**Cordless pool cleaning robot: product brief**

**Who it is for**
- Owners of small garden pools who now vacuum the floor by hand. They want to drop a robot in, leave it, and lift it out clean.
- We make pool fittings on our own lines and build our own tooling. Tooling can be spread over the volume; hand work can't.

**What it must do**
- Clean a flat floor of up to 15 m² on one charge, and turn back at the walls by itself.
- Hold back sand from 0.2 mm upward and carry at least 1 L of dirt.
- Be emptied without tools.

**Use and environment**
- Water from 0.3 to 2 m deep and up to 30 °C, chlorinated; full sun between runs.
- Lifted out from the poolside while full of water; most of the water gone within 30 s.

**Power**
- 32 W at 11.1 V nominal; at least 0.85 h per charge.
- Charges from our existing 12.6 V, 1 A charger within 5 h.

**Size and mass**
- At most 370 mm across, to fit our carton.
- At most 3.5 kg dry, so that a child or an older owner can carry it.

**Safety**
- IP68.
- Runs only under water.
- No finger reaches a powered moving part, even with the robot open for emptying.

**Business**
- 50,000 a year.
- Factory cost of at most €45, for a shelf price near €150.

The designer's answer:

**What the brief asks of the machine**

The energy is fixed first. At 32 W for 0.85 h the robot needs 27 Wh. Three 18650 cells in series hold 11.1 V x 2.6 Ah = 28.9 Wh, or 0.90 h. A second parallel string would need 5.2 Ah / 1 A = 5.2 h before any taper, which misses the 5 h charge.

The worst load comes by hand. The 3.0 kg robot comes up with about 4 L of water in it, so whatever the owner grips carries 70 N. At 2 m the sealed parts see 0.2 bar.

**One pump for suction and travel**

Driven wheels would need two gear motors, two more wet shaft seals and a wall sensor. The €45 aim speaks against all of that. Instead, one pump draws water through the floor and pushes the robot along with its outlet jet, on four free wheels.

I aim for 2,520 L/h, or 0.7 L/s. The outlet throat is about 13 x 34 mm = 440 mm², so the jet leaves at 1.6 m/s and gives 0.7 kg/s x 1.6 m/s = 1.1 N. That is little, so the robot must weigh little in water and roll easily. At some 5 N of wet weight, axle friction costs 5 x 0.25 x 3.7 / 22.5 = 0.2 N.

**A small dry pod in a flooded disc**

A dry hull over the whole 330 mm disc, 40 mm high, would displace 3.4 L. It would need 3.4 kg just to sink, which all but uses up the 3.5 kg limit. So only a central pod is dry, 112 mm across at its foot. It displaces about 0.75 L, and four steel plates of about 0.1 kg each low in it make it sink. Dome and tray flood, and their air leaves through two vents under the cap.

The pod hangs under the dome and drops through a collar in the tray. When the owner lifts the dome, pump and pod come away and the dirt stays behind.

**Turning back at a wall without a sensor**

A servo on the outlet would need a second wet seal and something to sense the wall. Here the outlet is a free-turning cap, coaxial with the pump. Its jet leaves 8 mm beside the axis, which turns it with 1.1 N x 8 mm = 9 N mm.

A fin on the cap leans back 40° in the drag of travel, and its foot catches one of two posts on the dome. At the wall the drag fades and a foam float of 8 cm³, lifting 0.08 N, rights the fin. The foot passes over the post, the cap turns half round, and the other post catches it.

Friction decides the cap's bearing. The jet's pressure, 1.3 kPa over a 63 mm circle, lifts the cap with 4 N. On a ring of 9.9 mm mean radius that would cost 4 x 0.25 x 9.9 = 10 N mm, more than the jet's offset gives. So the cap rises 0.4 mm until a shoulder screw's head runs on a land of 2.5 mm mean radius: 2.5 N mm. The jet's side push on the 13.6 mm journal adds 1.9 N mm. The bush is acetal, lubricated by water.

**Pump, motor and seals**

A 555 brushed motor gives 0.06 N m at 3,500 rpm, or 22 W, from 32 W and 2.9 A. Moving 0.7 L/s against 0.05 bar takes 3.5 W, so a pump efficiency of 16 % would do before seal drag. The 56.4 mm impeller sits directly on the motor's shaft; there is no reducer, and the motor's own bearings carry it.

A small child's 5.6 mm test finger sets the openings round the impeller. With 18 bars the guard round the pump's inlet would have gaps of just under 9 mm, which stop an adult's finger but perhaps not a small child's. So it has 30 bars: 6.4 mm of pitch less 1.8 mm of bar leaves 4.6 mm. From above, the nozzle's 13 mm wide throat leads to the impeller past the vanes, where 15.7 mm would lie open between stalk and wall. Two rings of 1.4 mm across the vanes leave (15.7 - 2 x 1.4) / 3 = 4.3 mm, or 4.5 mm at their drafted tops. The water still has some 1,100 mm² through the guard and 1,500 mm² through the rings, against 440 mm² in the outlet throat.

Two greased lip seals in tandem close the shaft. A 2 mm aluminium plate spreads the motor's 10 W of loss over the wetted lid. I estimate 27 K over the water, so 57 °C at the can, and a wall of the cradle shields the cells.

**From the floor to the screen**

Two inlets, 80 mm long, lie staggered fore and aft and together sweep 159 mm. A rubber wiper hangs in each, 1.5 mm over the floor. Silicone flaps above the inlets shut when the pump stops.

A filter bag would be fiddly to rinse. A flat 180 µm polyester screen over the whole tray has some 370 cm² of open windows, so water passes at only 2 cm/s. Under it 36 mm of height leaves about 1.4 L for dirt. Two arc slots with silicone tongues drain the tray: suction shuts them, and the water's weight opens them.

**Lifting by the cap**

The owner grips a pocket in the cap or a rope through it; the model has the rope's 4.5 mm hole, but no rope yet. At the pocket's outer edge, 61 mm from the axis, 70 N bends the journal with 4.3 N m. Over 240 mm³ of section modulus that is 18 MPa. Sixteen ribs lead the load into the crown; I expect 35 to 45 MPa locally at their fillets. ASA yields at about 45 MPa and a jerk can double the load and drop the full robot on a foot, so before release journal, ribs and fillets must grow until 70 N causes at most 15 MPa; the thicker journal costs the cap a little friction. How far each must grow is still to be worked out, with a stress model and pull tests, because the ribs have only 10 mm of height between stalk and crown. The model still has the weaker journal, ribs and fillets. From the bush the load goes through the pump shroud, whose flange bears upward on the dome.

**Materials and tooling at 50,000 a year**

At this volume moulds pay, and most of the shaped pieces are injection moulded. Thermoforming the dome would leave its bosses, clip recesses and ribs to be glued on by hand. Moulding asks for draft, mostly 1° and 0.55° at fits, and for ribbed walls: 4 mm in dome and tray, 3 mm in the pod.

- ASA for what stands in the sun: dome, tray, cap, fin.
- Acetal for wheels, axles, clips, posts and bush, which slide or spring.
- PP-GF30 for shroud, impeller and filter frame; PC-ABS for the pod; flame-retardant PBT-GF30 for the cradle round the cells.
- Pressed EPDM and silicone for wipers, valves and switch cover; die-cut foam, silicone sheet and mesh.
- Stamped ballast, heat plate and seat washer.

Motor, seals, pack, switch, connectors, O-rings and screws are bought; the motor's shaft is ordered with two flats and an M3 end. One carrier moulding serves all four wheels: one peg in the tray lets it turn 15° each way for a curved run, two pegs lock it.

**Wiring that never crosses a joint**

All leads stay in the pod. Pack, switch and motor use 20 AWG on 10 A plugs. Two stainless screws through the lid sense water, and the controller starts the pump only then. The charging pins are dead unless the charger is present.

The switch sits behind a 3 mm silicone cover. As a clamped disc of 11.9 mm radius and 2.5 MPa modulus it sags 0.8 mm at 0.2 bar. That takes up the 0.5 mm gap and 0.3 mm of the button's 2.5 mm travel.

**Assembly and service**

Socket, ballast, cradle, board and pack go into the pod from above. The lid follows with motor and seals, then the impeller. Posts, shroud and cap go on the dome, and the pod is screwed under it. Valves, flaps, inlet frames and wheels go on the tray. The filter is laid in, the dome lowered, and four clips shut by hand. Ribs on the tray keep the dome from closing a quarter turn out.

**Check against the brief**

- 15 m² on one charge: to be tested. At an estimated 15 m/min the inlets sweep the area about eight times over, but a straight run may retrace its lane, hence the skewed wheels.
- Turning at walls: to be tested. The post's push lifts the foot only to about the pivot's level, 4 mm under the post's top; the small float must do the rest, and must grow if it can't.
- Sand from 0.2 mm: missed on lifting out, when the drains empty the dirt room through 4.6 mm windows without mesh and sand leaves with the water. They need a mesh as fine as the filter's, and the draining time worked out with it. During the run: to be tested. The 180 µm mesh stops it, but the filter's edge isn't held down at the four wheel notches and may lift there; the dome needs ribs that press on it. Dirt: met, about 1.4 L against 1 L.
- Emptying without tools: met, four clips.
- Water 0.3 m deep: met; the fin stands about 240 mm high. 2 m and IP68: to be tested. The lip seals run on a plain 316 shaft and are wearing parts; how long they last decides whether the shaft needs a harder surface.
- 30 °C water: to be tested, motor can at an estimated 57 °C. Chlorine and sun: to be tested, first on the acetal, which both attack; clips and posts need a UV-stabilised grade.
- Lifting full: missed at the cap's journal, with 18 MPa, and at its rib fillets, with 35 to 45 MPa, against the 15 MPa allowed. To be tested there once they are stronger, and at the clips, which carry about 12 N each.
- Draining in 30 s: to be tested, estimate 20 s without mesh in the drains.
- 32 W at 11.1 V: not shown. The motor is rated 32 W at 12 V; its draw at 11.1 V with this impeller has to be measured. 0.85 h: to be tested; the cells' nominal capacity gives 0.90 h, and a pack that delivers 6 % less misses the target and would call for larger-capacity cells.
- Charge within 5 h: to be tested; 2.6 h plus taper.
- Width: met, 330 mm of 370 mm. Mass: met, 3.0 kg of 3.5 kg.
- Running only under water: to be tested.
- Fingers: met by the gaps, at most 4.6 mm in the guard and 4.5 mm between the vanes' rings, less than a small child's 5.6 mm test finger. To be tested with that finger; what flow the bars and rings cost has to be measured.
- 50,000 a year: moulded, pressed and stamped pieces suit it, but the hand work isn't worked out yet: 46 screws, soldered leads and potting in each robot.
- €45: not costed; parts and labour must be priced before tooling starts. The single motor, the passive reversal and the shared carrier serve it.

design.py (build123d, millimetres) builds the pieces and their assembly, and ends with product, the parts list, where each made piece names the folder of its shop programs. Its other words: bodies: what moves as one, the first standing still; joins: how the copies of a body hold; joints: a tree, each at 0 in the pose drawn; after: joints that move first; holds_by: the pair that keeps a setting, or hand, or load; stops: copies that meet at the end of a range; rolls: how it runs on the floor; cables: drawn only; order: each copy with the way it comes from, and how far; show: about six seconds of the product at work; along: threaded on before the wire is fixed; bends: pressed aside as the other moves; in_place: wound, tied or threaded where it sits; limbs: a latch, tab or flap that bends as part of its piece; yearly: how many are made in a year; spec: the ratings, loads, sizes and flows of such a product; drives: what moves each axis. Part 1 of 3:

FILE: design.py
"""Cordless pool cleaner: one pump sucks through the tray and drives the robot by its jet."""

import math

from build123d import *


# Mouldings on the central axis keep the heights of the product: z = 0 is the pool's floor.
DRAFT, LEAST_DRAFT = 1, 0.55
WALL, FLANGE_T, POD_WALL = 4, 3.5, 3  # of tray and pod
PILOT, CLEAR = 2.4, 3.2  # holes for the 2.9 mm thread-forming screws
PILOT_BIG, CLEAR_BIG = 2.9, 3.8  # the same for 3.5 mm
BOSS_D = 7

# Dome: a sphere with four raised petals
RIM_R, SEAM = 165, 60
DOME_R, DOME_CENTRE, DOME_WALL = 249.5, -124.5, 4
GROOVE_W, GROOVE_DEPTH, GROOVE_END_R = 5.5, 1.6, 163.3
SEAT_R, PETAL_CORNER = 72, 40
DECK_TOP, DECK_UNDER = 112.3, 109.6  # the cap's skirt runs 1.7 over the deck
LIP_R, LIP_BOTTOM = 160.3, 57.5  # centres the dome in the tray
DOME_RIB_ANGLES, DOME_RIB_H, DOME_RIB_MID = (15, 30, 60, 75), 12, 115  # in each petal
HOLD_DOWN_R, HOLD_DOWN_GAP = 152, 6  # a ring holds the filter's rim down; air leaves by a gap at each wheel
KEY_ANGLES, KEY_W, KEY_T, KEY_L, KEY_TOP = (0, 180), 12, 2.2, 8, 63.5  # ribs on the tray let the dome down only with its posts over the side wheels
VENT_D, VENT_R, VENT_ANGLES = 4, 55, (135, 315)  # under the cap, so that the robot floods and sinks
CLIP_ANGLES = (45, 135, 225, 315)
RECESS_W, RECESS_BACK, LEDGE_FRONT, LEDGE_Z, RECESS_FLOOR, RECESS_WALL = 26, 141.5, 147.5, 67, 59.5, 2.4
CATCH_BACK, CATCH_FRONT, CATCH_TOP, CATCH_BEAD, BARB_R = 157.3, 162.7, 61.4, 0.5, 158.9

# Stop posts
POST_R, POST_ANGLES = 85, (92.5, 272.5)
POST_W, POST_T, POST_FOOT, POST_TOP, POST_TAPER = 9, 7.5, 105, 125.5, 7

# Tray
FLOOR_Z, FLANGE_Z, SKIRT_R, RIM_WALL = 14, 50.5, 163, 2.2
FLOOR_TOP, FLANGE_TOP = FLOOR_Z + WALL, FLANGE_Z + FLANGE_T
LOBE_R, LOBE_DRAFT, LOBE_CORNER, FLAT_R, BEVEL_SLOPE = 151.5, 3, 17, 131, 0.33
WHEEL_CIRCLE, WHEEL_BAY_R = 131, 27
RAMP = ((99, FLOOR_Z), (124, 26.5), (154, 45))  # x, z: the bow and stern rise over small steps
RAMP_EDGE = ((90, 77), (160, 105))  # x, y: where the ramp ends sideways
COLLAR_R, TRAY_RIB_ANGLES, TRAY_RIB_H = 56.6, (45, 62, 118), 14
INLET_X, INLET_W, INLET_Y, INLET_L, INLET_TOP = 81.5, 13.5, -39.5, 80, 30
FRAME_SCREWS = ((84, -45), (84, 45), (76.5, 0))  # x, and y from the inlet's middle
FLAP_SCREWS = ((76.5, -28), (76.5, 28))
DRAIN_R, DRAIN_W, DRAIN_ARC = 71, 4, 45
DRAIN_TOP, DRAIN_WALL, DRAIN_HOOD_ARC, DRAIN_WINDOWS, DRAIN_PITCH, DRAIN_WINDOW_W = 27, 2.2, 48.6, 8, 5.4, 4.6  # a wall round each slot, with a grating on its outer side
DRAIN_SCREW_R, DRAIN_SCREW_ANGLES, DRAIN_COVER_Z = 65.6, (-14, 14), 28.3
VALVE_T, TONGUE_T, TONGUE_END = 1.5, 0.6, 16
EAR_T, EAR_BOTTOM, EAR_THROAT = 2.4, 37, 3.2

# Clips
CLIP_W, CLIP_T, CLIP_FOLD, CLIP_LEAN = 25, 1.5, 63.5, 4  # a leaf that springs over the dome's bead
CLIP_LIP_R, CLIP_TOP = 159.6, 66.8  # a fingertip in the recess pulls it open by this lip
HINGE_R, HINGE_Z, HINGE_D, HINGE_L = 158.3, 42.5, 3.5, 37
CLIP_OPEN = 185  # an open clip hangs against the tray's side

# Wheels
WHEEL_R, TREAD_W, DRUM_R, WHEEL_W = 22.5, 3.5, 18.75, 19
AXLE_D, AXLE_NECK_D, AXLE_HEAD_D, AXLE_HEAD_H, AXLE_TIP = 7.4, 6, 12.5, 3, 4.5
BARB_H, BARB_W, AXLE_SPLIT = 0.55, 4.4, 2.6  # between their flats the barbs pass the cheek's hole once each leg gives 0.7
CHEEK_IN, CHEEK_OUT, CHEEK_W, CHEEK_DROP = 10.6, 14.8, 26, 11
CARRIER_R, CARRIER_T, STEM_D, STEM_TOP = 23.5, 3, 8, 58.3
SKEW, SKEW_PEG_R, SKEW_PEG_D = 15, 16, 5  # front and rear carrier are set by hand so far each way, for a curved run
SKEW_RING_CORD, SKEW_RING_GAP = 2, 1.55  # a squeezed O-ring holds the setting
WHEELS = {"front": (WHEEL_CIRCLE, 0, 180), "rear": (-WHEEL_CIRCLE, 0, 0), "left": (0, WHEEL_CIRCLE, 180), "right": (0, -WHEEL_CIRCLE, 0)}

# Inlet frame, wiper and flap
FRAME_X0, FRAME_X1, FRAME_L, FRAME_Z, FRAME_SEAT = 71, 98, 100, 9, 11.5
WIPER_X, WIPER_Z, WIPER_L, WIPER_T, WIPER_TIP, SPINE_D, SPINE_L = 88.8, 12.3, 96, 1.4, 1.5, 4, 84
WIPER_LIP, WIPER_ROD_D, WIPER_ROD_L = 3.5, 2, 94  # a steel rod in the spine spans the inlet
FLAP_T, FLAP_L, BAR_T, BAR_COLLAR_D, BAR_COLLAR_H = 1, 86, 2.5, 5, 0.8  # the collars set the flap's squeeze

# Filter
FILTER_R, FILTER_BORE_R, FILTER_T, FILTER_BAND, FILTER_NOTCH_R, FILTER_RING_R, FILTER_RIBS = 156, 57.8, 3, 11, 18, 101, 12
FILTER_GRIP, MESH_T, MESH_INSET = 18, 0.3, 3
COLLAR_SEAL_D, COLLAR_SEAL_T, COLLAR_SEAL_GAP = 123, 4, 2.8  # foam between the filter's collar and the pod's flange shuts the way past the mesh

# Jet cap
CAP_TURN = -4
CAP_R, CAP_BASE, CAP_APEX, CROWN_R, CAP_WALL = 71.2, 114, 149, 330, 2.5
SCOOP_X = (-76, -58, -45, -33, -20, 0, 15, 31, 46, 61, 76)
SCOOP_TOP = (43, 42.5, 42.5, 43.5, 47, 50.5, 49, 42, 33, 23, 13)  # half widths at the crown
SCOOP_FOOT = (50, 52, 56, 63, 69, 72, 70.5, 65, 56, 44, 31)  # and where the side runs out into the skirt
SCOOP_FLARE = ((111, 1.9), (117, 1), (120, 0.66), (124, 0.39), (130, 0.18), (138, 0.06), (146, 0), (154, -0.04))  # z, share of the way from top to foot
GRIP_R, GRIP_W, GRIP_ARC, GRIP_FLOOR, GRIP_WALL = 52, 18, 67, 121.5, 1.6
ROPE_D, ROPE_Y, ROPE_Z = 4.5, -34.5, 137.5
NOZZLE_W, NOZZLE_TOP, NOZZLE_LOW, NOZZLE_CHIN = 42, (61.7, 153.4), (75.8, 127.3), (66, 118)
NOZZLE_BACK = ((20, 147.6), (44, 149.2))
THROAT_ROOF = ((20, 144), (36, 146), (50, 148.2))
JOURNAL_D, JOURNAL_END, THRUST_R, THRUST_Z = 13.6, 120.5, 9.9, 136.5  # with the pump off, a ring round the journal lies on the shroud's stalk
CROWN_RIBS, CROWN_RIB_T, CROWN_RIB_FILLET, LAP_Z, LAP_GAP = 16, 1.5, 1.5, 141, 41  # ribs carry the flooded robot from the grip to the journal; their ring is open toward the nozzle
INSERT_D, INSERT_L, SHOULDER_D, SHOULDER_L, SHOULDER_THREAD, SHOULDER_HEAD_D, SHOULDER_HEAD_H = 5.6, 6.4, 4, 4, 6, 7, 3  # M3 insert and shoulder screw
CAP_SCREWS, CAP_BOSS_Z = ((0, 42.5), (0, -42.5)), 121.5
DUCT_R, DUCT_T, DUCT_FLOOR_R, DUCT_FLOOR_Z, DUCT_TONGUE = 36, 2.5, 65, 114.3, 43
DUCT_MOUTH, DUCT_NECK, DUCT_END = 17, 52, 58  # a throat of 440 mm2 makes 2,520 L/h a jet of 1.6 m/s and 1.1 N
JET_OFFSET = 8  # the jet leaves so far beside the axis and turns the cap anticlockwise with 9 N mm
LABYRINTH_GAP, LABYRINTH_LIP, LABYRINTH_T = 0.45, 3.5, 1.8  # the duct straddles the shroud's rim

# Fin; its outline is y, then the height along the blade from the end of its neck
FIN_LEAN = 40
PIVOT_X, PIVOT_Z, FIN_NECK = -13, 121.5, 12.5  # the post's push lifts the foot only to about the pivot's level, 4 under the post's top; the float must do the rest
FIN_T, FIN_WEB, FIN_RIM = 5, 1.8, 3
FIN_OUTLINE = ((72, 2), (85, 29), (93.5, 52), (92, 73), (83, 90), (70, 101), (54, 105), (35, 102), (15, 90), (6, 76), (7, 61), (14, 51), (26, 45), (41, 44), (54, 39), (63, 26), (65.5, 2))
HUB_R, HUB_Y0, HUB_Y1, LUG_R, FAN_R, FAN_ARC, FAN_T = 3.5, 64.5, 77.5, 4.5, 11.3, 54, 4
FOOT_X, FOOT_Z, FOOT_T, FOOT_END = 8.4, 4.3, 3.2, 88  # leaning, the foot dips 8 under the post's top; within 3 degrees of upright it passes over it
STOP_T, STOP_H, STOP_END = 3.2, 4.5, 67.2
HUB_PAD_W, HUB_PAD_Y = 9, 62  # the cap's wall steps down under the hub
LATCHED = 1  # the cap turns on so far until the foot meets the post
FLOAT_AT, FLOAT_SIZE, FLOAT_T = (49, 73), (76, 44), 3
PIN_D, PIN_L, PIN_HEAD_D, PIN_HEAD_H, PIN_KNURL = 3, 24, 5.5, 1.2, 8

# Pod, in its own frame: +x points to the battery
POD_TURN = 45
POD_R, POD_TOP, POD_FLANGE_R, POD_FLANGE_T, LID_T = 56, 86, 63, 6, 3
POD_FLOOR, LID_TOP = FLOOR_Z + POD_WALL, POD_TOP + LID_T
GASKET_BORE, GASKET_CORD, GASKET_GAP, GASKET_ROOM = 107, 2.5, 1.9, 3.1  # squeezed radially round the lid's skirt, whatever the lid's bow or the screws' pull
LID_SCREW_R, LID_SCREWS, LID_SKIRT = 65.5, 6, 9
DOWEL_AT, DOWEL_D, DOWEL_L = (0, -59.6), 3, 4  # the lid goes on one way only
HEAT_PLATE_R, HEAT_PLATE_T, HEAT_PLATE_EDGE = 51, 2, 18.5  # spreads the motor's 10 W over 52 cm2 of the wetted lid: the can stays within 30 K of the pool
MOUNT_R, MOUNT_ANGLES = 68, (30, 150, 210, 330)
SWITCH_R, SWITCH_ANGLE, COVER_D, COVER_SEAT, COVER_HOLE, COVER_NECK_TOP = 36.8, 107, 29.5, 16, 27.4, 21
SOCKET_R, SOCKET_ANGLE, SOCKET_L, SOCKET_W, SOCKET_H, SOCKET_PITCH, SOCKET_TAB = 40.4, 255, 14.5, 9.5, 11, 7.2, 4
WELL_L, WELL_W, WELL_WALL, WELL_TOP = 21, 16, 1.8, 24  # the socket is potted in this well
PROBE_R, PROBE_ANGLES, TAG_L = 44, (150, 210), 10.5
SMALL_RING_DEPTH, SMALL_RING_SEAT = 0.8, 5.4  # for the O-rings 3 x 1 under screw heads
BALLAST_R, BALLAST_T, BALLAST_PLATES = 51.5, 2, 4  # sinks the air-filled pod
CRADLE_Z, CRADLE_T = POD_FLOOR + BALLAST_PLATES * BALLAST_T, 1.8
CRADLE_TOP = CRADLE_Z + CRADLE_T
CRADLE_SCREWS = ((9, 20), (9, -20), (-40, 0))
PACK_X, PACK_T, PACK_H, PACK_L, CELL_L = 30.1, 19, 56, 70, 66  # three 18650 cells with sleeve, links and protection board
PACK_PLAY, PAD_T, PAD_GAP = 1.5, 4.5, 3.2  # foam pads beside and over the pack take up its scatter
POCKET_H, SHIELD_W, SHIELD_H = 36, 40, 54  # a wall shields the cells from the motor
BOARD_Z, BOARD_T, BOARD_R0, BOARD_R1, BOARD_ARC = 48, 1.6, 21, 50.5, (128, 287)
BOARD_HOLE_R, BOARD_HOLE_ANGLES = 45, (137, 208, 279)
# Connector families: pitch, length beyond the end pins, width, mated height, hole
VH, XH, PH = (3.96, 1.95, 8.5, 16.5, 1.7), (2.5, 2.45, 5.75, 9.8, 1), (2, 1.95, 4.5, 8, 0.75)
# Connectors on the board: family, pins, middle, turn
PLUGS = {"Battery plug": (VH, 3, (-4, -28.5), 0), "Motor plug": (VH, 2, (-27, -13), 90), "Switch plug": (VH, 3, (-26.5, 17), 90), "Charge plug": (XH, 2, (-6, -44), 0), "Probe plug": (PH, 2, (-42, 19), 90)}

# Panel switch M19 x 1
SWITCH_BARREL = 19  # barrel thread, major diameter
SWITCH_HEAD = 22  # head diameter
SWITCH_HEAD_H = 2  # head height
SWITCH_BUTTON = 14.5  # button diameter
SWITCH_RAISE = 0.3  # how far the button stands above the head
SWITCH_TRAVEL = 2.5  # button travel
SWITCH_THREAD_L = 16  # threaded length behind the panel's front
SWITCH_DEPTH = 30  # depth behind the panel's front, without the tabs
SWITCH_TABS = [[-4.75, 0], [0, 0], [4.75, 0], [0, -4.75], [0, 4.75]]  # tabs' places, x and y
SWITCH_TAB_L = 7  # tab length
SWITCH_NUT = 22  # nut across flats
SWITCH_PANEL = 2  # panel thickness for which the nut is drawn
SWITCH_RING = [16.9]  # diameter of the light ring, on lit sizes

# Pump
MOTOR_D, MOTOR_L, MOTOR_BOSS_D, MOTOR_BOSS_H, MOTOR_SCREW_R, MOTOR_TAB_R = 35.8, 57, 13, 4.5, 12.5, 19.4  # 555 can, two M3 holes 25 apart
MOTOR_TAB_ANGLES, MOTOR_TAIL_D, MOTOR_Z = (110, 85), 10, POD_TOP - HEAT_PLATE_T  # the terminals go down the open side, between board and battery
SHAFT_D, SHAFT_FLATS, SHAFT_END = 5, 3.2, 111.2  # two flats drive the impeller, and their ends are its shoulder
SEAT_WASHER_D, SEAT_WASHER_T, NUT_WASHER_T = 14, 0.8, 0.5  # the seat washer also roofs the seals and flings grit off
SEAL_D, SEAL_W, SEAL_Z, SEALS = 11, 4, 90, 2  # in tandem, with grease between them
IMPELLER_R, IMPELLER_Z, IMPELLER_H, IMPELLER_HUB_R, BLADES, BLADE_ARC, BLADE_T = 28.2, 99.8, 6, 8, 4, 72, 2
BLADE_PITCH = 13.5  # mm a turn
SHROUD_R, SHROUD_WALL, SHROUD_Z, SHROUD_FLANGE_T, SHROUD_TOP = 29, 2.3, 98, 2.5, 122
DECK_HOLE_D = 2 * (SHROUD_R + SHROUD_WALL) + 1
VANES, VANE_Z, VANE_TOP, VANE_T = 7, 107.5, 117.5, 2.2  # carry the cap's bearing and take most of the swirl out, so that the cap gets 10 to 25 N mm in all
SHROUD_SCREW_R, SHROUD_SCREW_ANGLES, GUARD_R, GUARD_BARS = 39.5, (0, 120, 240), 32, 30  # a multiple of 6, so that the lid's ribs pass between the bars
VANE_RINGS, VANE_RING_T, VANE_RING_H = (18.3, 24), 1.4, 4  # like the guard they leave less than 5, which keeps out a small child's finger
BUSH_D, BUSH_FLANGE_D, BUSH_Z, BUSH_TOP, BUSH_FLANGE_T = 16.8, 20.6, 117.5, THRUST_Z - CROWN_RIB_FILLET, 2.5
BUSH_PLAY, BUSH_LAND_D, END_FLOAT = 0.2, 5.6, 0.4  # the pump lifts the cap until its screw's head runs on this small land
BUSH_SEAT_D, BUSH_SEAT_TOP, BUSH_GRIP = 17.8, 123, 0.08  # this seat holds the bush for assembly; in use its floor is shut in between stalk and screw

ON_BASE = (Align.CENTER, Align.CENTER, Align.MIN)
ON_TOP = (Align.CENTER, Align.CENTER, Align.MAX)


def polar(r, angle):
    return r * math.cos(math.radians(angle)), r * math.sin(math.radians(angle))


def around(angles, r=0):
    """Places on a circle, each with its x pointing outward."""
    return [Rot(0, 0, a) * Pos(r, 0, 0) for a in angles]


def lean(height, draft=DRAFT):
    return abs(height) * math.tan(math.radians(draft))


def rod(d, z0, z1):
    return Solid.make_cylinder(d / 2, abs(z1 - z0), Plane.XY.offset(min(z0, z1)))


def peg(d, root, tip, draft=DRAFT):
    """A drafted boss or core pin, d across at its tip."""
    return Solid.make_cone(d / 2 + lean(tip - root, draft), d / 2, abs(tip - root), Plane((0, 0, root), (1, 0, 0), (0, 0, tip - root)))


def pilot(d, mouth, end):
    """A cored hole for a thread-forming screw, d across at its mouth."""
    return peg(d - 2 * lean(end - mouth, LEAST_DRAFT), mouth, end, LEAST_DRAFT)


def tapered(sketch, root, tip, draft=DRAFT):
    """A flat sketch drawn from the height root to tip, narrowing by the draft."""
    solid = Solid.extrude(Pos(0, 0, root) * sketch.faces()[0], (0, 0, tip - root))
    sides = [face for face in solid.faces() if abs(face.normal_at().Z) < 0.5]
    return solid.draft(sides, Plane((0, 0, root), z_dir=(0, 0, tip - root)), draft)


def rib(x0, x1, y0, y1, root, tip, draft=0.6):
    """A drafted rib or wall with that footprint at its root."""
    return tapered(Face(Wire.make_polygon([(x0, y0), (x1, y0), (x1, y1), (x0, y1)])), root, tip, draft)


def turned(*points, arc=360):
    """An outline of r, z revolved about Z."""
    return Solid.revolve(Face(Wire.make_polygon([(r, 0, z) for r, z in points])), arc, Axis.Z)


def sector(r0, r1, arc):
    """A flat piece of a ring, evenly to both sides of +X."""
    return Face.revolve(Edge.make_line(polar(r0, -arc / 2), polar(r1, -arc / 2)), arc, Axis.Z)


def across(width, *points):
    """An outline of x, z drawn along Y, evenly to both sides."""
    return Solid.extrude(Face(Wire.make_polygon([(x, -width / 2, z) for x, z in points])), (0, width, 0))


# ---------------------------------------------------------------- dome

def dome_height(r, depth=0):
    return DOME_CENTRE + math.sqrt((DOME_R - depth) ** 2 - r * r)


def dome_ball(depth, r, bottom, top):
    """The dome's sphere at some depth under the petals, out to r and between two heights."""
    shoulder = math.sqrt((DOME_R - depth) ** 2 - (top - DOME_CENTRE) ** 2)
    with BuildPart() as ball:
        with BuildSketch(Plane.XZ):
            with BuildLine():
                Polyline((shoulder, top), (0, top), (0, bottom), (r + lean(dome_height(r, depth) - bottom, 2), bottom), (r, dome_height(r, depth)))
                RadiusArc((shoulder, top), (r, dome_height(r, depth)), DOME_R - depth)
            make_face()
        revolve(axis=Axis.Z)
    return ball.part


def petal():
    with BuildPart() as leaf:
        with BuildSketch(Plane.XY.offset(SEAM)) as plan:
            with Locations((GROOVE_W / 2, GROOVE_W / 2)):
                Rectangle(RIM_R, RIM_R, align=Align.MIN)
            Circle(RIM_R, mode=Mode.INTERSECT)
            Circle(SEAT_R, mode=Mode.SUBTRACT)
            fillet([v for v in plan.vertices() if math.hypot(v.X, v.Y) < SEAT_R + 1], PETAL_CORNER)
            fillet([v for v in plan.vertices() if math.hypot(v.X, v.Y) > RIM_R - 1], 4)
        extrude(amount=DECK_TOP)
        add(dome_ball(0, RIM_R + 1, SEAM - 1, DECK_TOP + 4), mode=Mode.INTERSECT)
        fillet(leaf.faces().filter_by(GeomType.SPHERE)[0].edges(), 1.3)
        add(dome_ball(DOME_WALL - 0.6, LIP_R + 1, SEAM - 1, DECK_TOP + 1), mode=Mode.SUBTRACT)
    return leaf.part


def recess(grow):
    """The finger recess behind a clip, or with grow the shell round it."""
    half, floor = RECESS_W / 2 + grow, RECESS_FLOOR - grow
    with BuildSketch() as plan:
        with Locations((RECESS_BACK - grow, 0)):
            SlotOverall(60, 2 * half + 2 * lean(32), align=(Align.MIN, Align.CENTER))
    ledge, back = LEDGE_FRONT - grow, CATCH_BACK + grow
    with BuildPart() as room:
        with BuildSketch(Plane.XZ) as side:
            front = [(back + 0.2, CATCH_TOP), (BARB_R + 0.2, CATCH_TOP), (BARB_R + 1.2, CATCH_TOP + CATCH_BEAD), (BARB_R + 1.6, CATCH_TOP + CATCH_BEAD),
                     (CATCH_FRONT, CATCH_TOP - 0.2), (CATCH_FRONT, SEAM - 0.5), (RIM_R + 2, SEAM - 0.5), (RIM_R + 2, 90)] if not grow else [(back + 0.1, SEAM), (CATCH_FRONT, SEAM), (CATCH_FRONT, 90)]
            Polygon((ledge, floor), (back, floor), *front, (130, 90), (130, LEDGE_Z - grow), (ledge - 0.3, LEDGE_Z - grow), align=None)
            fillet([v for v in side.vertices() if abs(v.X - ledge + 0.3) < 0.01], 2.8 - grow)
        extrude(amount=20, both=True)
        add(tapered(plan.sketch, floor + 32, floor - 1), mode=Mode.INTERSECT)
    return room.part


def post_section(grow):
    with BuildSketch() as section:
        RectangleRounded(POST_T + 2 * grow, POST_W + 2 * grow, 2.5 + grow)
    return section.sketch


def make_dome():
    inside = dome_ball(DOME_WALL - 1, LIP_R + 1.6, LIP_BOTTOM - 5, DECK_UNDER + 1)
    with BuildPart() as fittings:
        r, bottom, top = HOLD_DOWN_R, RECESS_FLOOR - RECESS_WALL, dome_height(HOLD_DOWN_R - 2)
        add(turned((r - 1.1, bottom), (r + 1.1, bottom), (r + 1.1 + lean(top - bottom), top), (r - 1.1 - lean(top - bottom), top)))
        with PolarLocations(r, 4):
            add(rib(-4, 4, -HOLD_DOWN_GAP / 2, HOLD_DOWN_GAP / 2, bottom, top + 1, DRAFT), mode=Mode.SUBTRACT)
        with Locations(around(KEY_ANGLES, r)):
            add(rib(-4, 4, -KEY_W / 2 - 0.5, KEY_W / 2 + 0.5, bottom, top + 1, DRAFT), mode=Mode.SUBTRACT)
        with Locations(around(CLIP_ANGLES)):
            add(recess(RECESS_WALL))
        with Locations(around(POST_ANGLES, POST_R)):
            add(tapered(post_section(2.4), DECK_TOP, POST_FOOT - 2.5))
        with Locations(around([a + POD_TURN for a in MOUNT_ANGLES], MOUNT_R)):
            add(peg(BOSS_D + 0.5, DECK_TOP, LID_TOP, 0.6))
            add(rib(-12, 0, -1, 1, DECK_TOP, LID_TOP + 10))
        with Locations(around([a + POD_TURN for a in SHROUD_SCREW_ANGLES], SHROUD_SCREW_R)):
            add(peg(BOSS_D - 0.5, DECK_TOP, SHROUD_Z + SHROUD_FLANGE_T))
        r, bottom = DECK_HOLE_D / 2, SHROUD_Z + SHROUD_FLANGE_T
        add(turned((r, DECK_TOP), (r, DECK_UNDER), (r + 0.1, bottom), (r + 1.9, bottom), (r + 2.1, DECK_TOP)))  # stands on the shroud's flange and shuts the gap round it
        add(inside, mode=Mode.INTERSECT)
    with BuildPart() as stiffener:
        with BuildSketch(Plane.XZ):
            r0, r1 = MOUNT_R + 9, HOLD_DOWN_R
            with BuildLine():
                RadiusArc((r0, dome_height(r0, DOME_WALL - 0.5)), (r1, dome_height(r1, DOME_WALL - 0.5)), DOME_R - DOME_WALL + 0.5)
                ThreePointArc((r0, dome_height(r0, DOME_WALL - 0.5)), (DOME_RIB_MID, dome_height(DOME_RIB_MID, DOME_WALL + DOME_RIB_H)), (r1, dome_height(r1, DOME_WALL - 0.5)))
            make_face()
        extrude(amount=2, both=True)
        add(rib(r0 - 2, r1 + 2, -1.3, 1.3, DECK_TOP, SEAM), mode=Mode.INTERSECT)
    with BuildPart() as dome:
        add(dome_ball(GROOVE_DEPTH, GROOVE_END_R, SEAM, DECK_TOP))
        with PolarLocations(0, 4):
            add(petal())
        add(turned((0, LIP_BOTTOM), (LIP_R + 1.6, LIP_BOTTOM), (LIP_R + 2.2, SEAM), (0, SEAM)))
        add(dome_ball(DOME_WALL, LIP_R, LIP_BOTTOM - 1, DECK_UNDER), mode=Mode.SUBTRACT)
        with Locations(around(CLIP_ANGLES, RIM_R)):
            with Locations((0, 0, SEAM)):
                Box(20, RECESS_W + 8, 5, align=ON_TOP, mode=Mode.SUBTRACT)
        add(fittings.part)
        with Locations(around([90 * k + a for k in range(4) for a in DOME_RIB_ANGLES])):
            add(stiffener.part)
        with Locations(around(CLIP_ANGLES)):
            add(recess(0), mode=Mode.SUBTRACT)
        with Locations(around(POST_ANGLES, POST_R)):
            add(tapered(post_section(0.3), DECK_TOP + 2, POST_FOOT), mode=Mode.SUBTRACT)
            add(rod(CLEAR, POST_FOOT - 3, POST_FOOT + 1), mode=Mode.SUBTRACT)
        with Locations(around([a + POD_TURN for a in MOUNT_ANGLES], MOUNT_R)):
            add(pilot(PILOT_BIG, LID_TOP, DECK_UNDER), mode=Mode.SUBTRACT)
        with Locations(around([a + POD_TURN for a in SHROUD_SCREW_ANGLES], SHROUD_SCREW_R)):
            add(pilot(PILOT, SHROUD_Z + SHROUD_FLANGE_T, DECK_UNDER), mode=Mode.SUBTRACT)
        add(rod(DECK_HOLE_D, DECK_UNDER - 1, DECK_TOP + 1), mode=Mode.SUBTRACT)
        with Locations(around(VENT_ANGLES, VENT_R)):
            add(peg(VENT_D, DECK_UNDER - 1, DECK_TOP + 1), mode=Mode.SUBTRACT)
    return dome.part


def make_stop_post():
    with BuildPart() as post:
        add(tapered(post_section(0.1), POST_FOOT, POST_FOOT + 8, 0.6))
        add(tapered(post_section(-0.15), POST_FOOT + 8, POST_TOP, 0.6))
        add(across(20, (-6, POST_FOOT), (6, POST_FOOT), (4, POST_TOP - POST_TAPER), (2.3, POST_TOP), (-2.3, POST_TOP), (-4, POST_TOP - POST_TAPER)), mode=Mode.INTERSECT)
        with Locations(Rot(0, 0, 90)):  # the flank leans in by 9 degrees, which offsets the foot's friction when the fin rises
            flank = POST_W / 2 - 1.2
            add(across(20, (-flank - lean(POST_TOP - POST_FOOT, 9), POST_FOOT), (flank + lean(POST_TOP - POST_FOOT, 9), POST_FOOT), (flank, POST_TOP), (-flank, POST_TOP)), mode=Mode.INTERSECT)
        fillet(post.faces().sort_by(Axis.Z)[-1].edges(), 0.6)
        add(pilot(PILOT, POST_FOOT, POST_TOP - 5), mode=Mode.SUBTRACT)
    return post.part


# ---------------------------------------------------------------- tray

def belly(inset):
    """The four lobes under the flange; with inset, the room in them."""
    top = FLANGE_TOP + 1 if inset else FLANGE_Z
    out = lean(top - FLANGE_Z, LOBE_DRAFT) - inset
    with BuildSketch() as plan:
        Circle(LOBE_R + out)
        with PolarLocations(WHEEL_CIRCLE, 4):
            Circle(WHEEL_BAY_R - out, mode=Mode.SUBTRACT)
        fillet([v for v in plan.vertices() if math.hypot(v.X, v.Y) > LOBE_R + out - 0.1 and abs(v.Y) > 1], LOBE_CORNER + out)
    with BuildSketch() as bow:
        (x0, y0), (x1, y1) = RAMP_EDGE
        Polygon((x0, -y0 - inset), (x1, -y1 - inset), (x1, y1 + inset), (x0, y0 + inset), align=None)
    with BuildPart() as ramp:
        with BuildSketch(Plane.XZ):
            line = [(x - 0.4 * inset, z + inset) for x, z in RAMP]
            with BuildLine():
                ThreePointArc(*line)
                Polyline(line[-1], (line[-1][0], FLOOR_Z - 2), (line[0][0], FLOOR_Z - 2), line[0])
            make_face()
        extrude(amount=120, both=True)
        add(tapered(bow.sketch, FLOOR_Z - 2, FLANGE_Z, LOBE_DRAFT), mode=Mode.INTERSECT)
    with BuildPart() as tub:
        add(tapered(plan.sketch, top, FLOOR_Z - 1, LOBE_DRAFT))
        floor = FLOOR_Z + inset
        add(turned((0, floor), (FLAT_R, floor), (RIM_R, floor + (RIM_R - FLAT_R) * BEVEL_SLOPE), (RIM_R, SEAM), (0, SEAM)), mode=Mode.INTERSECT)
        with PolarLocations(0, 2):
            add(ramp.part, mode=Mode.SUBTRACT)
        if not inset:
            sides = [face for face in tub.faces() if abs(face.normal_at().Z) < 0.2 and face.geom_type != GeomType.PLANE]
            under = [edge for face in tub.faces() if face.normal_at().Z < -0.5 for edge in face.edges()]
            fillet([edge for face in sides for edge in face.edges() if edge in under], 3)
    return tub.part


def fork_slot(start, end):
    """The seat and throat for a clip's pin, which a side core forms through both ears."""
    slot, throat = HINGE_D / 2 + 0.09, EAR_THROAT / 2
    with BuildPart() as core:
        with Locations((HINGE_R, (start + end) / 2, HINGE_Z)):
            Cylinder(slot, end - start, rotation=(90, 0, 0))
            add(across(end - start, (-throat, 0), (-throat, -1.6), (-slot - 0.2, -6), (slot + 0.2, -6), (throat, -1.6), (throat, 0)))
    return core.part


def ear():
    """A fork under the rim; the clip's pin snaps up into it."""
    with BuildPart() as fork:
        add(across(10, (LOBE_R - 2, FLANGE_Z + 1), (LOBE_R - 2, HINGE_Z + 2), (HINGE_R - 4.6, EAR_BOTTOM), (HINGE_R + 3.5, EAR_BOTTOM), (HINGE_R + 3.9, FLANGE_Z + 1)))
        add(rib(140, 170, -EAR_T / 2, EAR_T / 2, FLANGE_Z + 1, EAR_BOTTOM - 1), mode=Mode.INTERSECT)
        add(fork_slot(-5, 5), mode=Mode.SUBTRACT)
    return fork.part


def drain_slot():
    return tapered(sector(DRAIN_R, DRAIN_R + DRAIN_W, DRAIN_ARC), FLOOR_Z, DRAIN_TOP, LEAST_DRAFT)


INLETS = [Rot(0, 0, a) * Pos(0, INLET_Y, 0) for a in (0, 180)]
DRAINS, DRAIN_SCREWS = around((90, 270)), around(DRAIN_SCREW_ANGLES, DRAIN_SCREW_R)
DRAIN_WINDOW_ANGLES = [DRAIN_PITCH * (k - (DRAIN_WINDOWS - 1) / 2) for k in range(DRAIN_WINDOWS)]
CARRIERS = {name: Pos(x, y, 0) * Rot(0, 0, turn) for name, (x, y, turn) in WHEELS.items()}


def make_tray():
    with BuildPart() as tray:
        add(turned((0, FLANGE_Z), (SKIRT_R, FLANGE_Z), (RIM_R, SEAM), (RIM_R - RIM_WALL, SEAM), (SKIRT_R - RIM_WALL + 0.6, FLANGE_TOP), (0, FLANGE_TOP)))
        with Locations(around(CLIP_ANGLES)):
            add(rib(CATCH_FRONT - 2.3, CATCH_FRONT + 1, -RECESS_W / 2 - 2.5, RECESS_W / 2 + 2.5, FLANGE_TOP, SEAM))
            notch = CATCH_FRONT - 0.1
            add(across(RECESS_W, (notch - lean(SEAM - FLANGE_Z, CLIP_LEAN), FLANGE_Z), (RIM_R + 2, FLANGE_Z), (RIM_R + 2, SEAM), (notch, SEAM)), mode=Mode.SUBTRACT)
        add(belly(0))
        with Locations(around(CLIP_ANGLES)):
            with Locations([(0, side * (RECESS_W + EAR_T + 0.2) / 2) for side in (-1, 1)]):
                add(ear())
        add(belly(WALL), mode=Mode.SUBTRACT)

        # The collar keeps the dirt in when the pod is lifted out
        add(peg(2 * (COLLAR_R + 3.3), FLOOR_TOP, FLANGE_TOP, 0.6))
        add(peg(2 * COLLAR_R, FLANGE_TOP, FLOOR_Z, 0.9), mode=Mode.SUBTRACT)

        with Locations(around([side + a for side in (0, 180) for a in TRAY_RIB_ANGLES])):
            add(rib(COLLAR_R + 2, FLAT_R - 1, -1.2, 1.2, FLOOR_TOP, FLOOR_TOP + TRAY_RIB_H))

        with Locations(INLETS):
            add(rib(INLET_X - 2.3, INLET_X + INLET_W + 2.3, -INLET_L / 2 - 2.3, INLET_L / 2 + 2.3, FLOOR_TOP, INLET_TOP))
            with Locations(*FRAME_SCREWS):
                add(peg(BOSS_D, FLOOR_TOP, FLOOR_TOP + 7.5))
                add(pilot(PILOT, FLOOR_Z, FLOOR_TOP + 5.5), mode=Mode.SUBTRACT)
            with Locations(*FLAP_SCREWS):
                add(peg(BOSS_D, FLOOR_TOP, INLET_TOP))
                add(pilot(PILOT, INLET_TOP, FLOOR_TOP + 0.5), mode=Mode.SUBTRACT)
            add(rib(INLET_X, INLET_X + INLET_W, -INLET_L / 2, INLET_L / 2, INLET_TOP, FLOOR_Z), mode=Mode.SUBTRACT)

        with Locations(DRAINS):
            add(tapered(sector(DRAIN_R - DRAIN_WALL, DRAIN_R + DRAIN_W + DRAIN_WALL, DRAIN_HOOD_ARC), FLOOR_TOP, DRAIN_TOP, LEAST_DRAFT))
            with Locations(DRAIN_SCREWS):
                add(peg(BOSS_D, FLOOR_TOP, DRAIN_COVER_Z))
                add(pilot(PILOT, DRAIN_COVER_Z, FLOOR_TOP + 0.5), mode=Mode.SUBTRACT)
            add(drain_slot(), mode=Mode.SUBTRACT)
            with Locations(around(DRAIN_WINDOW_ANGLES, DRAIN_R + DRAIN_W)):
                add(rib(-1, DRAIN_WALL + 1, -DRAIN_WINDOW_W / 2, DRAIN_WINDOW_W / 2, DRAIN_TOP, FLOOR_TOP), mode=Mode.SUBTRACT)

        # A quarter turn round, the dome's ring stands on these ribs and the clips don't reach
        with BuildPart(mode=Mode.PRIVATE) as key:
            add(rib(-KEY_L / 2, KEY_L / 2, KEY_W / 2 - KEY_T, KEY_W / 2, FLANGE_TOP, KEY_TOP))
            chamfer(key.edges().group_by(Axis.Z)[-1].sort_by(Axis.Y)[-1], 1)
            mirror(about=Plane.XZ)
        with Locations(around(KEY_ANGLES, HOLD_DOWN_R)):
            add(key.part)

        # One peg lets a carrier be turned and two lock it
        for name, place in CARRIERS.items():
            with Locations(place):
                add(peg(STEM_D + 5, FLANGE_TOP, STEM_TOP - SKEW_RING_GAP))
                add(peg(STEM_D + 0.15, FLANGE_Z, STEM_TOP, LEAST_DRAFT), mode=Mode.SUBTRACT)
                with Locations(around((0,) if name in ("front", "rear") else (-SKEW, SKEW), SKEW_PEG_R)):
                    add(rod(SKEW_PEG_D, FLANGE_Z - 2.5, FLANGE_Z))
    return tray.part


def make_rim_clip():
    """Built about its hinge pins."""
    back, top = CATCH_FRONT + 0.15 - HINGE_R, CLIP_TOP - HINGE_Z
    face, hook, knuckle = back + CLIP_T, CATCH_TOP + CATCH_BEAD + 0.1 - HINGE_Z, CLIP_T / 2
    knee, barb, fold, lip = SEAM - HINGE_Z, BARB_R - HINGE_R, CLIP_FOLD - HINGE_Z, CLIP_LIP_R - HINGE_R
    foot = back - lean(knee, CLIP_LEAN)
    with BuildSketch() as side:
        Polygon((0, -knuckle), (foot + CLIP_T, -knuckle), (face, knee), (face, fold), (lip + 0.8, top), (lip, top - 1.1), (back - 1.6, hook + 2), (back - 1.6, hook + 1.3), (barb - 1, hook + 1),
                (barb - 1, hook), (barb - 0.5, hook - CATCH_BEAD), (barb, hook - CATCH_BEAD), (barb + 1, hook), (back, hook), (back, knee), (foot, knuckle), (0, knuckle), align=None)
        fillet([v for v in side.vertices() if v.X > foot + CLIP_T - 0.1 and (v.Y < 0 or v.Y > fold - 0.1) or v.Y > top - 0.1], 0.6)
    with BuildPart() as clip:
        with Locations(Rot(90, 0, 0)):
            add(tapered(side.sketch, 0, CLIP_W / 2, 0.5))
            add(tapered(side.sketch, 0, -CLIP_W / 2, 0.5))
            for side in (-1, 1):
                add(peg(HINGE_D - 0.1, 0, side * HINGE_L / 2, LEAST_DRAFT))
        chamfer(clip.edges().group_by(Axis.Y)[0] + clip.edges().group_by(Axis.Y)[-1], 0.4)
    return clip.part


def axle_holes(outer):
    big, small = AXLE_D / 2 + 0.05, AXLE_NECK_D / 2 + 0.05
    return Pos(0, 0, WHEEL_R) * Rot(-90, 0, 0) * turned((0, -outer), (big, -outer), (big, 0), (small, 1), (small, CHEEK_OUT + 2), (0, CHEEK_OUT + 2))


def make_wheel_carrier():
    plate = FLANGE_Z - CARRIER_T
    with BuildSketch() as side:
        with Locations((0, WHEEL_R - CHEEK_DROP)):
            Trapezoid(CHEEK_W - 1, plate + 1 - WHEEL_R + CHEEK_DROP, 91, align=(Align.CENTER, Align.MIN))
        fillet(side.vertices().group_by(Axis.Y)[0], CHEEK_DROP)
    with BuildPart() as cheek:
        extrude(Plane.XZ * side.sketch, 20, both=True)
        add(rib(-20, 20, CHEEK_IN - 0.2, CHEEK_OUT + 0.2, plate + 1, WHEEL_R - CHEEK_DROP - 1, 0.55), mode=Mode.INTERSECT)
    with BuildPart() as carrier:
        add(rod(2 * CARRIER_R, plate, FLANGE_Z))
        with PolarLocations(0, 2):
            add(cheek.part)
        add(peg(STEM_D - 0.1, FLANGE_Z, STEM_TOP, LEAST_DRAFT))
        chamfer(carrier.edges().group_by(Axis.Z)[-1], 0.4)
        add(pilot(PILOT_BIG, STEM_TOP, plate + 1.3), mode=Mode.SUBTRACT)
        with BuildSketch(Plane.XY.offset(plate)):
            SlotArc(Edge.make_circle(SKEW_PEG_R, start_angle=-SKEW, end_angle=SKEW), SKEW_PEG_D + 0.25)
        extrude(amount=CARRIER_T, mode=Mode.SUBTRACT)
        add(axle_holes(CHEEK_OUT + 2), mode=Mode.SUBTRACT)
    return carrier.part


TREAD_Z = (TREAD_W - WHEEL_W) / 2


def make_wheel():
    half, hub, rim, boss = WHEEL_W / 2, CHEEK_IN - 0.3, DRUM_R - 2.8, AXLE_D / 2 + 2.5
    with BuildPart() as wheel:
        with BuildSketch(Plane.XZ) as section:
            bore = AXLE_D / 2 + 0.15
            Polygon((bore + 0.5, -hub), (boss, -hub), (boss + 0.2, -3.5), (rim - 0.2, -3.5), (rim, -half), (WHEEL_R, -half), (WHEEL_R, TREAD_W - half), (DRUM_R + 0.1, TREAD_W - half),
                    (DRUM_R - 0.1, half), (rim, half), (rim - 0.2, -1), (boss + 0.2, -1), (boss, hub), (bore + 0.5, hub), (bore + 0.1, hub - 0.4), (bore, 0), (bore + 0.1, 0.4 - hub), align=None)
            fillet(section.vertices().group_by(Axis.X)[-1], 1.4)
        revolve(axis=Axis.Z)
        with PolarLocations(0, 6):
            add(rib(boss - 0.5, rim + 0.5, -0.75, 0.75, -2, half - 1))
            add(rib(boss - 0.5, rim + 0.5, -0.75, 0.75, -2, 1 - half))
    return wheel.part


def make_axle():
    r, head, shoulder, barb = AXLE_NECK_D / 2, -CHEEK_OUT, CHEEK_IN - 0.2, CHEEK_OUT + 0.1
    with BuildPart() as axle:
        with BuildSketch(Plane.XZ):
            with BuildLine():
                Polyline((AXLE_HEAD_D / 2, head - 1.6), (AXLE_HEAD_D / 2, head), (AXLE_D / 2, head), (AXLE_D / 2, shoulder), (r, shoulder), (r, barb),
                         (r + BARB_H, barb), (r + BARB_H, barb + 0.6), (r - 0.7, barb + AXLE_TIP), (0, barb + AXLE_TIP), (0, head - AXLE_HEAD_H))
                TangentArc((0, head - AXLE_HEAD_H), (AXLE_HEAD_D / 2, head - 1.6), tangent=(1, 0))
            make_face()
        revolve(axis=Axis.Z)
        with Locations(Rot(90, 0, 0), Rot(90, 0, 0) * Rot(0, 180, 0)):
            add(rib(-AXLE_SPLIT / 2, AXLE_SPLIT / 2, 4, 25, 4, 0), mode=Mode.SUBTRACT)  # the split lets the barbs close
            add(rib(-5, 5, barb - 0.2, 25, 4, BARB_W / 2), mode=Mode.SUBTRACT)
            add(rib(-1.6, 1.6, head + 1, 2, 4, 0.8), mode=Mode.SUBTRACT)  # cores the shank
    return axle.part


def make_inlet_frame():
    with BuildSketch() as plan:
        with Locations((FRAME_X0, 0)):
            Rectangle(FRAME_X1 - FRAME_X0, FRAME_L, align=(Align.MIN, Align.CENTER))
        fillet(plan.vertices().group_by(Axis.X)[0], 8)
        with Locations((INLET_X, 0)):
            Rectangle(20, INLET_L - 1, align=(Align.MIN, Align.CENTER), mode=Mode.SUBTRACT)
    with BuildPart() as frame:
        add(tapered(plan.sketch, FLOOR_Z, FRAME_Z, 2))
        fillet(frame.faces().sort_by(Axis.Z)[0].edges(), 0.6)
        with Locations(*FRAME_SCREWS):
            add(rod(6.1, FRAME_Z, FRAME_SEAT), mode=Mode.SUBTRACT)
            add(rod(CLEAR, FRAME_Z, FLOOR_Z), mode=Mode.SUBTRACT)
        for side in (-1, 1):  # pockets in the back
            add(rib(FRAME_X0 + 2, INLET_X - 2, *sorted((side * 5, side * 43)), FLOOR_Z, FRAME_Z + 2.2), mode=Mode.SUBTRACT)
            add(rib(WIPER_X + 3.2, FRAME_X1 - 1.8, *sorted((side * 41.5, side * 48)), FLOOR_Z, FRAME_Z + 2.2), mode=Mode.SUBTRACT)
        for width, length in ((SPINE_D, SPINE_L + 0.2), (WIPER_ROD_D + 0.1, WIPER_ROD_L + 0.6)):  # seats for the wiper's spine and rod, which the tray's floor shuts
            with BuildSketch(Plane.XZ):
                with Locations((WIPER_X, WIPER_Z + 2)):
                    SlotCenterToCenter(4, width, rotation=90)
            extrude(amount=length / 2, both=True, mode=Mode.SUBTRACT)
    return frame.part


def make_wiper():
    with BuildPart() as wiper:
        with BuildSketch(Plane.YZ):
            with Locations((0, WIPER_TIP)):
                RectangleRounded(WIPER_L, WIPER_LIP, 1, align=(Align.CENTER, Align.MIN))
                Rectangle(INLET_L - 2, WIPER_Z - WIPER_TIP, align=(Align.CENTER, Align.MIN))
        extrude(amount=WIPER_T / 2, both=True)
        with Locations((0, 0, WIPER_Z)):
            Cylinder(SPINE_D / 2, SPINE_L, rotation=(90, 0, 0))
        add(make_wiper_rod(), mode=Mode.SUBTRACT)
    return wiper.part


def make_wiper_rod():
    with BuildPart() as core:
        with Locations((0, 0, WIPER_Z)):
            Cylinder(WIPER_ROD_D / 2, WIPER_ROD_L, rotation=(90, 0, 0))
    return core.part


FLAP_X0, FLAP_X1 = FLAP_SCREWS[0][0] - 6, INLET_X + INLET_W + 2.5


def make_inlet_flap():
    with BuildPart() as flap:
        with BuildSketch():
            with Locations((FLAP_X0, 0)):
                RectangleRounded(FLAP_X1 - FLAP_X0, FLAP_L, 2, align=(Align.MIN, Align.CENTER))
            with Locations(*FLAP_SCREWS):
                Circle(BAR_COLLAR_D / 2 + 0.1, mode=Mode.SUBTRACT)
        extrude(amount=FLAP_T)
    return flap.part


def make_flap_bar():
    with BuildPart() as bar:
        with BuildSketch():
            with Locations((FLAP_SCREWS[0][0], 0)):
                RectangleRounded(8.5, FLAP_L - 4, 2)
        extrude(amount=BAR_T)
        with Locations(*FLAP_SCREWS):
            add(rod(BAR_COLLAR_D, -BAR_COLLAR_H, 0))
            add(peg(CLEAR - 0.1, BAR_T, -BAR_COLLAR_H), mode=Mode.SUBTRACT)
    return bar.part


def make_drain_valve():
    """Four tongues hang in the slot. Suction lays them on the grating; out of the pool 10 mm of water swings them wide open."""
    edge = DRAIN_R + DRAIN_W
    root, tip = edge - lean(DRAIN_TOP - FLOOR_Z, LEAST_DRAFT), edge - lean(TONGUE_END - FLOOR_Z, LEAST_DRAFT)
    with BuildPart() as valve:
        with Locations(Rot(0, 0, 0.2 - DRAIN_ARC / 2)):
            add(turned((tip - TONGUE_T, TONGUE_END), (tip, TONGUE_END), (root, DRAIN_TOP), (root - TONGUE_T, DRAIN_TOP), arc=DRAIN_ARC - 0.4))
        with Locations(around([a + DRAIN_PITCH / 2 for a in DRAIN_WINDOW_ANGLES[1:-1:2]], edge)):  # each slit lies on a bar of the grating
            add(rib(-2, 1, -0.5, 0.5, TONGUE_END, DRAIN_TOP - 0.5), mode=Mode.SUBTRACT)
        extrude(Pos(0, 0, DRAIN_TOP) * sector(DRAIN_SCREW_R + BOSS_D / 2 + 0.3, edge + DRAIN_WALL, DRAIN_HOOD_ARC), VALVE_T, dir=(0, 0, 1))
    return valve.part


def make_drain_cover():  # clamps the valve on the wall round its slot
    with BuildPart() as cover:
        extrude(sector(DRAIN_SCREW_R - BOSS_D / 2 - 0.4, DRAIN_R + DRAIN_W + DRAIN_WALL, DRAIN_HOOD_ARC), BAR_T, dir=(0, 0, 1))
        with Locations(DRAIN_SCREWS):
            add(rod(CLEAR, 0, BAR_T), mode=Mode.SUBTRACT)
    return cover.part


# ---------------------------------------------------------------- filter

def filter_plan(inset):
    with BuildSketch() as plan:
        Circle(FILTER_R - inset)
        with PolarLocations(WHEEL_CIRCLE + 25, 4):
            SlotCenterToCenter(50, 2 * (FILTER_NOTCH_R + inset), mode=Mode.SUBTRACT)
        fillet([v for v in plan.vertices() if math.hypot(v.X, v.Y) > FILTER_R - inset - 0.1 and abs(v.Y) > 1], FILTER_BAND + 3 - inset)
        Circle(FILTER_BORE_R + inset, mode=Mode.SUBTRACT)
    return plan.sketch


def make_filter_mesh():
    with BuildPart() as mesh:
        extrude(filter_plan(MESH_INSET), MESH_T)
    return mesh.part

def make_filter_frame():
    with BuildSketch() as windows:
        add(filter_plan(FILTER_BAND))
        with PolarLocations(0, FILTER_RIBS // 2, angular_range=180):
            Rectangle(2 * FILTER_R, 4, mode=Mode.SUBTRACT)
    with BuildPart() as frame:
        with BuildSketch():
            add(filter_plan(0))
            add(windows.sketch, mode=Mode.SUBTRACT)
        extrude(amount=FILTER_T)
        add(turned((FILTER_RING_R - 2, 0), (FILTER_RING_R + 2, 0), (FILTER_RING_R + 2, FILTER_T), (FILTER_RING_R - 2, FILTER_T)))
        add(turned((FILTER_RING_R - 1.3, FILTER_T), (FILTER_RING_R + 1.3, FILTER_T), (FILTER_RING_R + 1, FILTER_GRIP), (FILTER_RING_R - 1, FILTER_GRIP)))  # to lift it by
        r, top = FILTER_BORE_R, POD_TOP - POD_FLANGE_T - COLLAR_SEAL_GAP - FLANGE_TOP
        add(turned((r, FILTER_T), (r + 2.3, FILTER_T), (r + 2.05, top), (r + 0.25, top)))  # collar round the pod
        for k in range(FILTER_RIBS):
            with Locations(Rot(0, 0, 360 * k / FILTER_RIBS)):
                add(rib(FILTER_BORE_R + 1.5, FILTER_R - 12 if k % 3 else WHEEL_CIRCLE - FILTER_NOTCH_R - 2, -1.2, 1.2, FILTER_T, FILTER_GRIP - 6))
        add(make_filter_mesh(), mode=Mode.SUBTRACT)
    return frame.part


def make_collar_seal():
    with BuildPart() as seal:
        with BuildSketch():
            Circle(COLLAR_SEAL_D / 2)
            Circle(POD_R + 1.2, mode=Mode.SUBTRACT)
        extrude(amount=COLLAR_SEAL_T)
    return seal.part


# ---------------------------------------------------------------- jet cap and fin

def crown(depth):
    """A cone of the cap's diameter under its spherical top, or under a surface so much deeper."""
    r, apex, ball = CAP_R - depth, CAP_APEX - depth, CROWN_R - depth
    bottom = CAP_BASE - bool(depth)
    edge = (r - 0.6, apex - ball + math.sqrt(ball ** 2 - (r - 0.6) ** 2))
    with BuildPart() as body:
        with BuildSketch(Plane.XZ.rotated((0, 0, 180))):
            with BuildLine():
                Polyline((0, apex), (0, bottom), (r, bottom), edge)
                RadiusArc((0, apex), edge, ball)
            make_face()
        revolve(axis=Axis.Z)
    return body.part


def waist(depth):
    """What the two hollow sides leave of the cap."""
    sections = []
    for z, share in SCOOP_FLARE:
        half = [top + share * (foot - top) for top, foot in zip(SCOOP_TOP, SCOOP_FOOT)]
        half = [h - depth * (1 + 0.2 * (x > 20) - 0.2 * (x < -30)) for x, h in zip(SCOOP_X, half)]
        sides = [Edge.make_spline([Vector(x, side * h, z - 0.6 * depth) for x, h in zip(SCOOP_X, half)], parameters=list(SCOOP_X)) for side in (1, -1)]
        sections.append(Wire([*sides, Edge.make_line(sides[0] @ 0, sides[1] @ 0), Edge.make_line(sides[0] @ 1, sides[1] @ 1)]))
    return Solid.make_loft(sections)


def grip_pocket(grow):
    with BuildSketch() as plan:
        SlotArc(Edge.make_circle(GRIP_R, start_angle=180 - GRIP_ARC / 2, end_angle=180 + GRIP_ARC / 2), GRIP_W + 2 * grow)
    return tapered(plan.sketch, CAP_APEX + 1, GRIP_FLOOR - grow)


# The two cores of the nozzle meet on this line
SHUT_TOP, SHUT_LOW = (NOZZLE_TOP[0] + 0.4, NOZZLE_TOP[1] - 1.1), (65, 120.8)
LIP_LOW = (NOZZLE_LOW[0] - 0.7, NOZZLE_LOW[1] + 1.1)


def nozzle():
    with BuildPart() as spout:
        with BuildSketch(Plane.XZ):
            with BuildLine():
                ThreePointArc(*NOZZLE_BACK, NOZZLE_TOP)
                Polyline(NOZZLE_TOP, NOZZLE_LOW, NOZZLE_CHIN, (NOZZLE_BACK[0][0], NOZZLE_CHIN[1]), NOZZLE_BACK[0])
            make_face()
        extrude(amount=NOZZLE_W, both=True)
        add(rib(0, 90, -NOZZLE_W / 2, NOZZLE_W / 2, NOZZLE_CHIN[1], NOZZLE_TOP[1] + 1, 2.5), mode=Mode.INTERSECT)
        fillet([edge for edge in spout.faces().filter_by(GeomType.CYLINDER).edges() if abs(edge.center().Y) > 1], 1.5)
    return spout.part


def nozzle_throat(play=0):
    half = NOZZLE_W / 2 - 2.2 - play
    with BuildPart() as throat:
        with BuildSketch(Plane.XZ):
            with BuildLine():
                Polyline(*[(x, z - play) for x, z in (*THROAT_ROOF, SHUT_TOP)], SHUT_LOW, (THROAT_ROOF[0][0], SHUT_LOW[1]), close=True)
            make_face()
        extrude(amount=NOZZLE_W, both=True)
        add(rib(0, 90, -half, half, NOZZLE_CHIN[1], NOZZLE_TOP[1] + 1, 2), mode=Mode.INTERSECT)
    return throat.part


def nozzle_mouth():
    with BuildPart() as mouth:
        add(across(NOZZLE_W, SHUT_TOP, SHUT_LOW, LIP_LOW, (LIP_LOW[0] + 2, LIP_LOW[1] + 1.5), (LIP_LOW[0] + 2, SHUT_TOP[1] + 2), (SHUT_TOP[0] - 0.1, SHUT_TOP[1] + 2)))
        add(rib(50, 90, 2.7 - NOZZLE_W / 2, NOZZLE_W / 2 - 2.7, NOZZLE_TOP[1] + 1, NOZZLE_CHIN[1]), mode=Mode.INTERSECT)
    return mouth.part


PYLON_END = HUB_Y0 - 0.4
PIN_TIP = HUB_Y1 + 0.3 - PIN_L


def rope_hole(outer):
    start = GRIP_R * math.cos(math.radians(GRIP_ARC / 2))
    return Pos(0, ROPE_Y, ROPE_Z) * Rot(0, -90, 0) * rod(ROPE_D, start, outer)


def pin_hole(outer):
    return Solid.make_cylinder(PIN_D / 2 - 0.04, outer - PIN_TIP + 0.5, Plane((PIVOT_X, PIN_TIP - 0.5, PIVOT_Z), z_dir=(0, 1, 0)))


def make_jet_cap():
    r, root, ring = JOURNAL_D / 2 + lean(THRUST_Z - JOURNAL_END, LEAST_DRAFT), CAP_APEX - CAP_WALL, DUCT_R - DUCT_T + 0.5
    with BuildPart() as web:
        with BuildSketch(Plane.XZ):
            with BuildLine():
                start, end = (r - 0.1, THRUST_Z - CROWN_RIB_FILLET), (r - 0.1 + CROWN_RIB_FILLET, THRUST_Z + 0.1)
                Polyline(end, (THRUST_R + 3, THRUST_Z + 0.1), (ring - 3, LAP_Z), (ring - 0.7, LAP_Z), (ring - 0.7, root + 0.3), (r - 1, root + 0.3), (r - 1, start[1]), start)
                TangentArc(end, start, tangent=(-1, 0))
            make_face()
        extrude(amount=CROWN_RIB_T, both=True)
        add(rib(0, DUCT_R, -CROWN_RIB_T / 2 - 0.1, CROWN_RIB_T / 2 + 0.1, CAP_APEX, THRUST_Z - 2), mode=Mode.INTERSECT)
    with BuildPart() as swivel:  # the journal, its ribs, and a ring that laps the duct's wall
        add(turned((0, JOURNAL_END), (JOURNAL_D / 2 - 0.4, JOURNAL_END), (JOURNAL_D / 2, JOURNAL_END + 0.4), (r, THRUST_Z), (r + 0.1, root + 0.3), (0, root + 0.3)))
        for outside, low, arc in ((THRUST_R + CROWN_RIB_T / 2, THRUST_Z, 360), (ring, LAP_Z, 360 - 2 * LAP_GAP)):
            with Locations(Rot(0, 0, 180 - arc / 2)):
                add(turned((outside - CROWN_RIB_T - 0.1, root + 0.3), (outside - CROWN_RIB_T, low), (outside, low), (outside + 0.1, root + 0.3), arc=arc))
        with PolarLocations(0, CROWN_RIBS):
            add(web.part)
        add(pilot(INSERT_D, JOURNAL_END, root - 0.5), mode=Mode.SUBTRACT)
    with BuildPart() as room:
        add(crown(CAP_WALL))
        add(waist(CAP_WALL), mode=Mode.INTERSECT)
        add(grip_pocket(GRIP_WALL), mode=Mode.SUBTRACT)
        add(swivel.part, mode=Mode.SUBTRACT)
        with Locations(*CAP_SCREWS):
            add(peg(BOSS_D - 1, CAP_APEX, CAP_BOSS_Z, 0.6), mode=Mode.SUBTRACT)
            add(pilot(PILOT, CAP_BOSS_Z, CAP_APEX - 7))
        add(rib(PIVOT_X - HUB_R, PIVOT_X + HUB_R, PIN_TIP - 3, PYLON_END, PIVOT_Z + 15, PIVOT_Z - HUB_R), mode=Mode.SUBTRACT)  # round the fin's pin
        add(rib(PIVOT_X - HUB_PAD_W / 2, PIVOT_X + HUB_PAD_W / 2, HUB_PAD_Y, CAP_R, PIVOT_Z, CAP_BASE + 1), mode=Mode.SUBTRACT)
    with BuildPart() as pylon:  # carries the fin and its two stops
        with BuildSketch(Plane.XZ.offset(-PYLON_END)):
            with BuildLine():
                Polyline((-4, PIVOT_Z), (-4.3, CAP_BASE + 2), (4.3, CAP_BASE + 2), (4, PIVOT_Z))
                ThreePointArc((-4, PIVOT_Z), (0, PIVOT_Z + 4), (4, PIVOT_Z))
            make_face()
        extrude(amount=12)
        cos, sin = polar(1, FIN_LEAN)
        edge = (FIN_T / 2 + STOP_H * sin) / cos - 0.1
        for side in (-1, 1):  # the fin's neck lies on the top edge of either
            add(rib(*sorted((side * edge, side * (edge + STOP_T))), 50, STOP_END, CAP_BASE + 0.5, PIVOT_Z + STOP_H))
    with BuildPart() as cap:
        add(crown(0))
        add(waist(0), mode=Mode.INTERSECT)
        skirt = cap.faces().filter_by(GeomType.CONE).edges()
        fillet([edge for edge in cap.faces().filter_by(GeomType.BSPLINE).edges() if edge in skirt], 4)
        fillet(cap.faces().filter_by(GeomType.SPHERE)[0].outer_wire().edges(), 2)
        add(nozzle())
        fillet([edge for edge in cap.edges(Select.NEW) if edge.center().Z > NOZZLE_CHIN[1] + 6 and abs(edge.center().Y) > NOZZLE_W / 3], 1.5)
        with Locations((PIVOT_X, 0)):
            add(pylon.part)
        add(room.part, mode=Mode.SUBTRACT)
        add(Pos(PIVOT_X, 0, PIVOT_Z) * Rot(-90, 0, 0) * rod(2 * HUB_R + 1.4, PYLON_END, CAP_R), mode=Mode.SUBTRACT)  # room under the fin's hub
        add(grip_pocket(0), mode=Mode.SUBTRACT)
        for opening in (nozzle_throat(), nozzle_mouth(), rope_hole(CAP_R + 1), pin_hole(PYLON_END + 1)):
            add(opening, mode=Mode.SUBTRACT)
    return cap.part
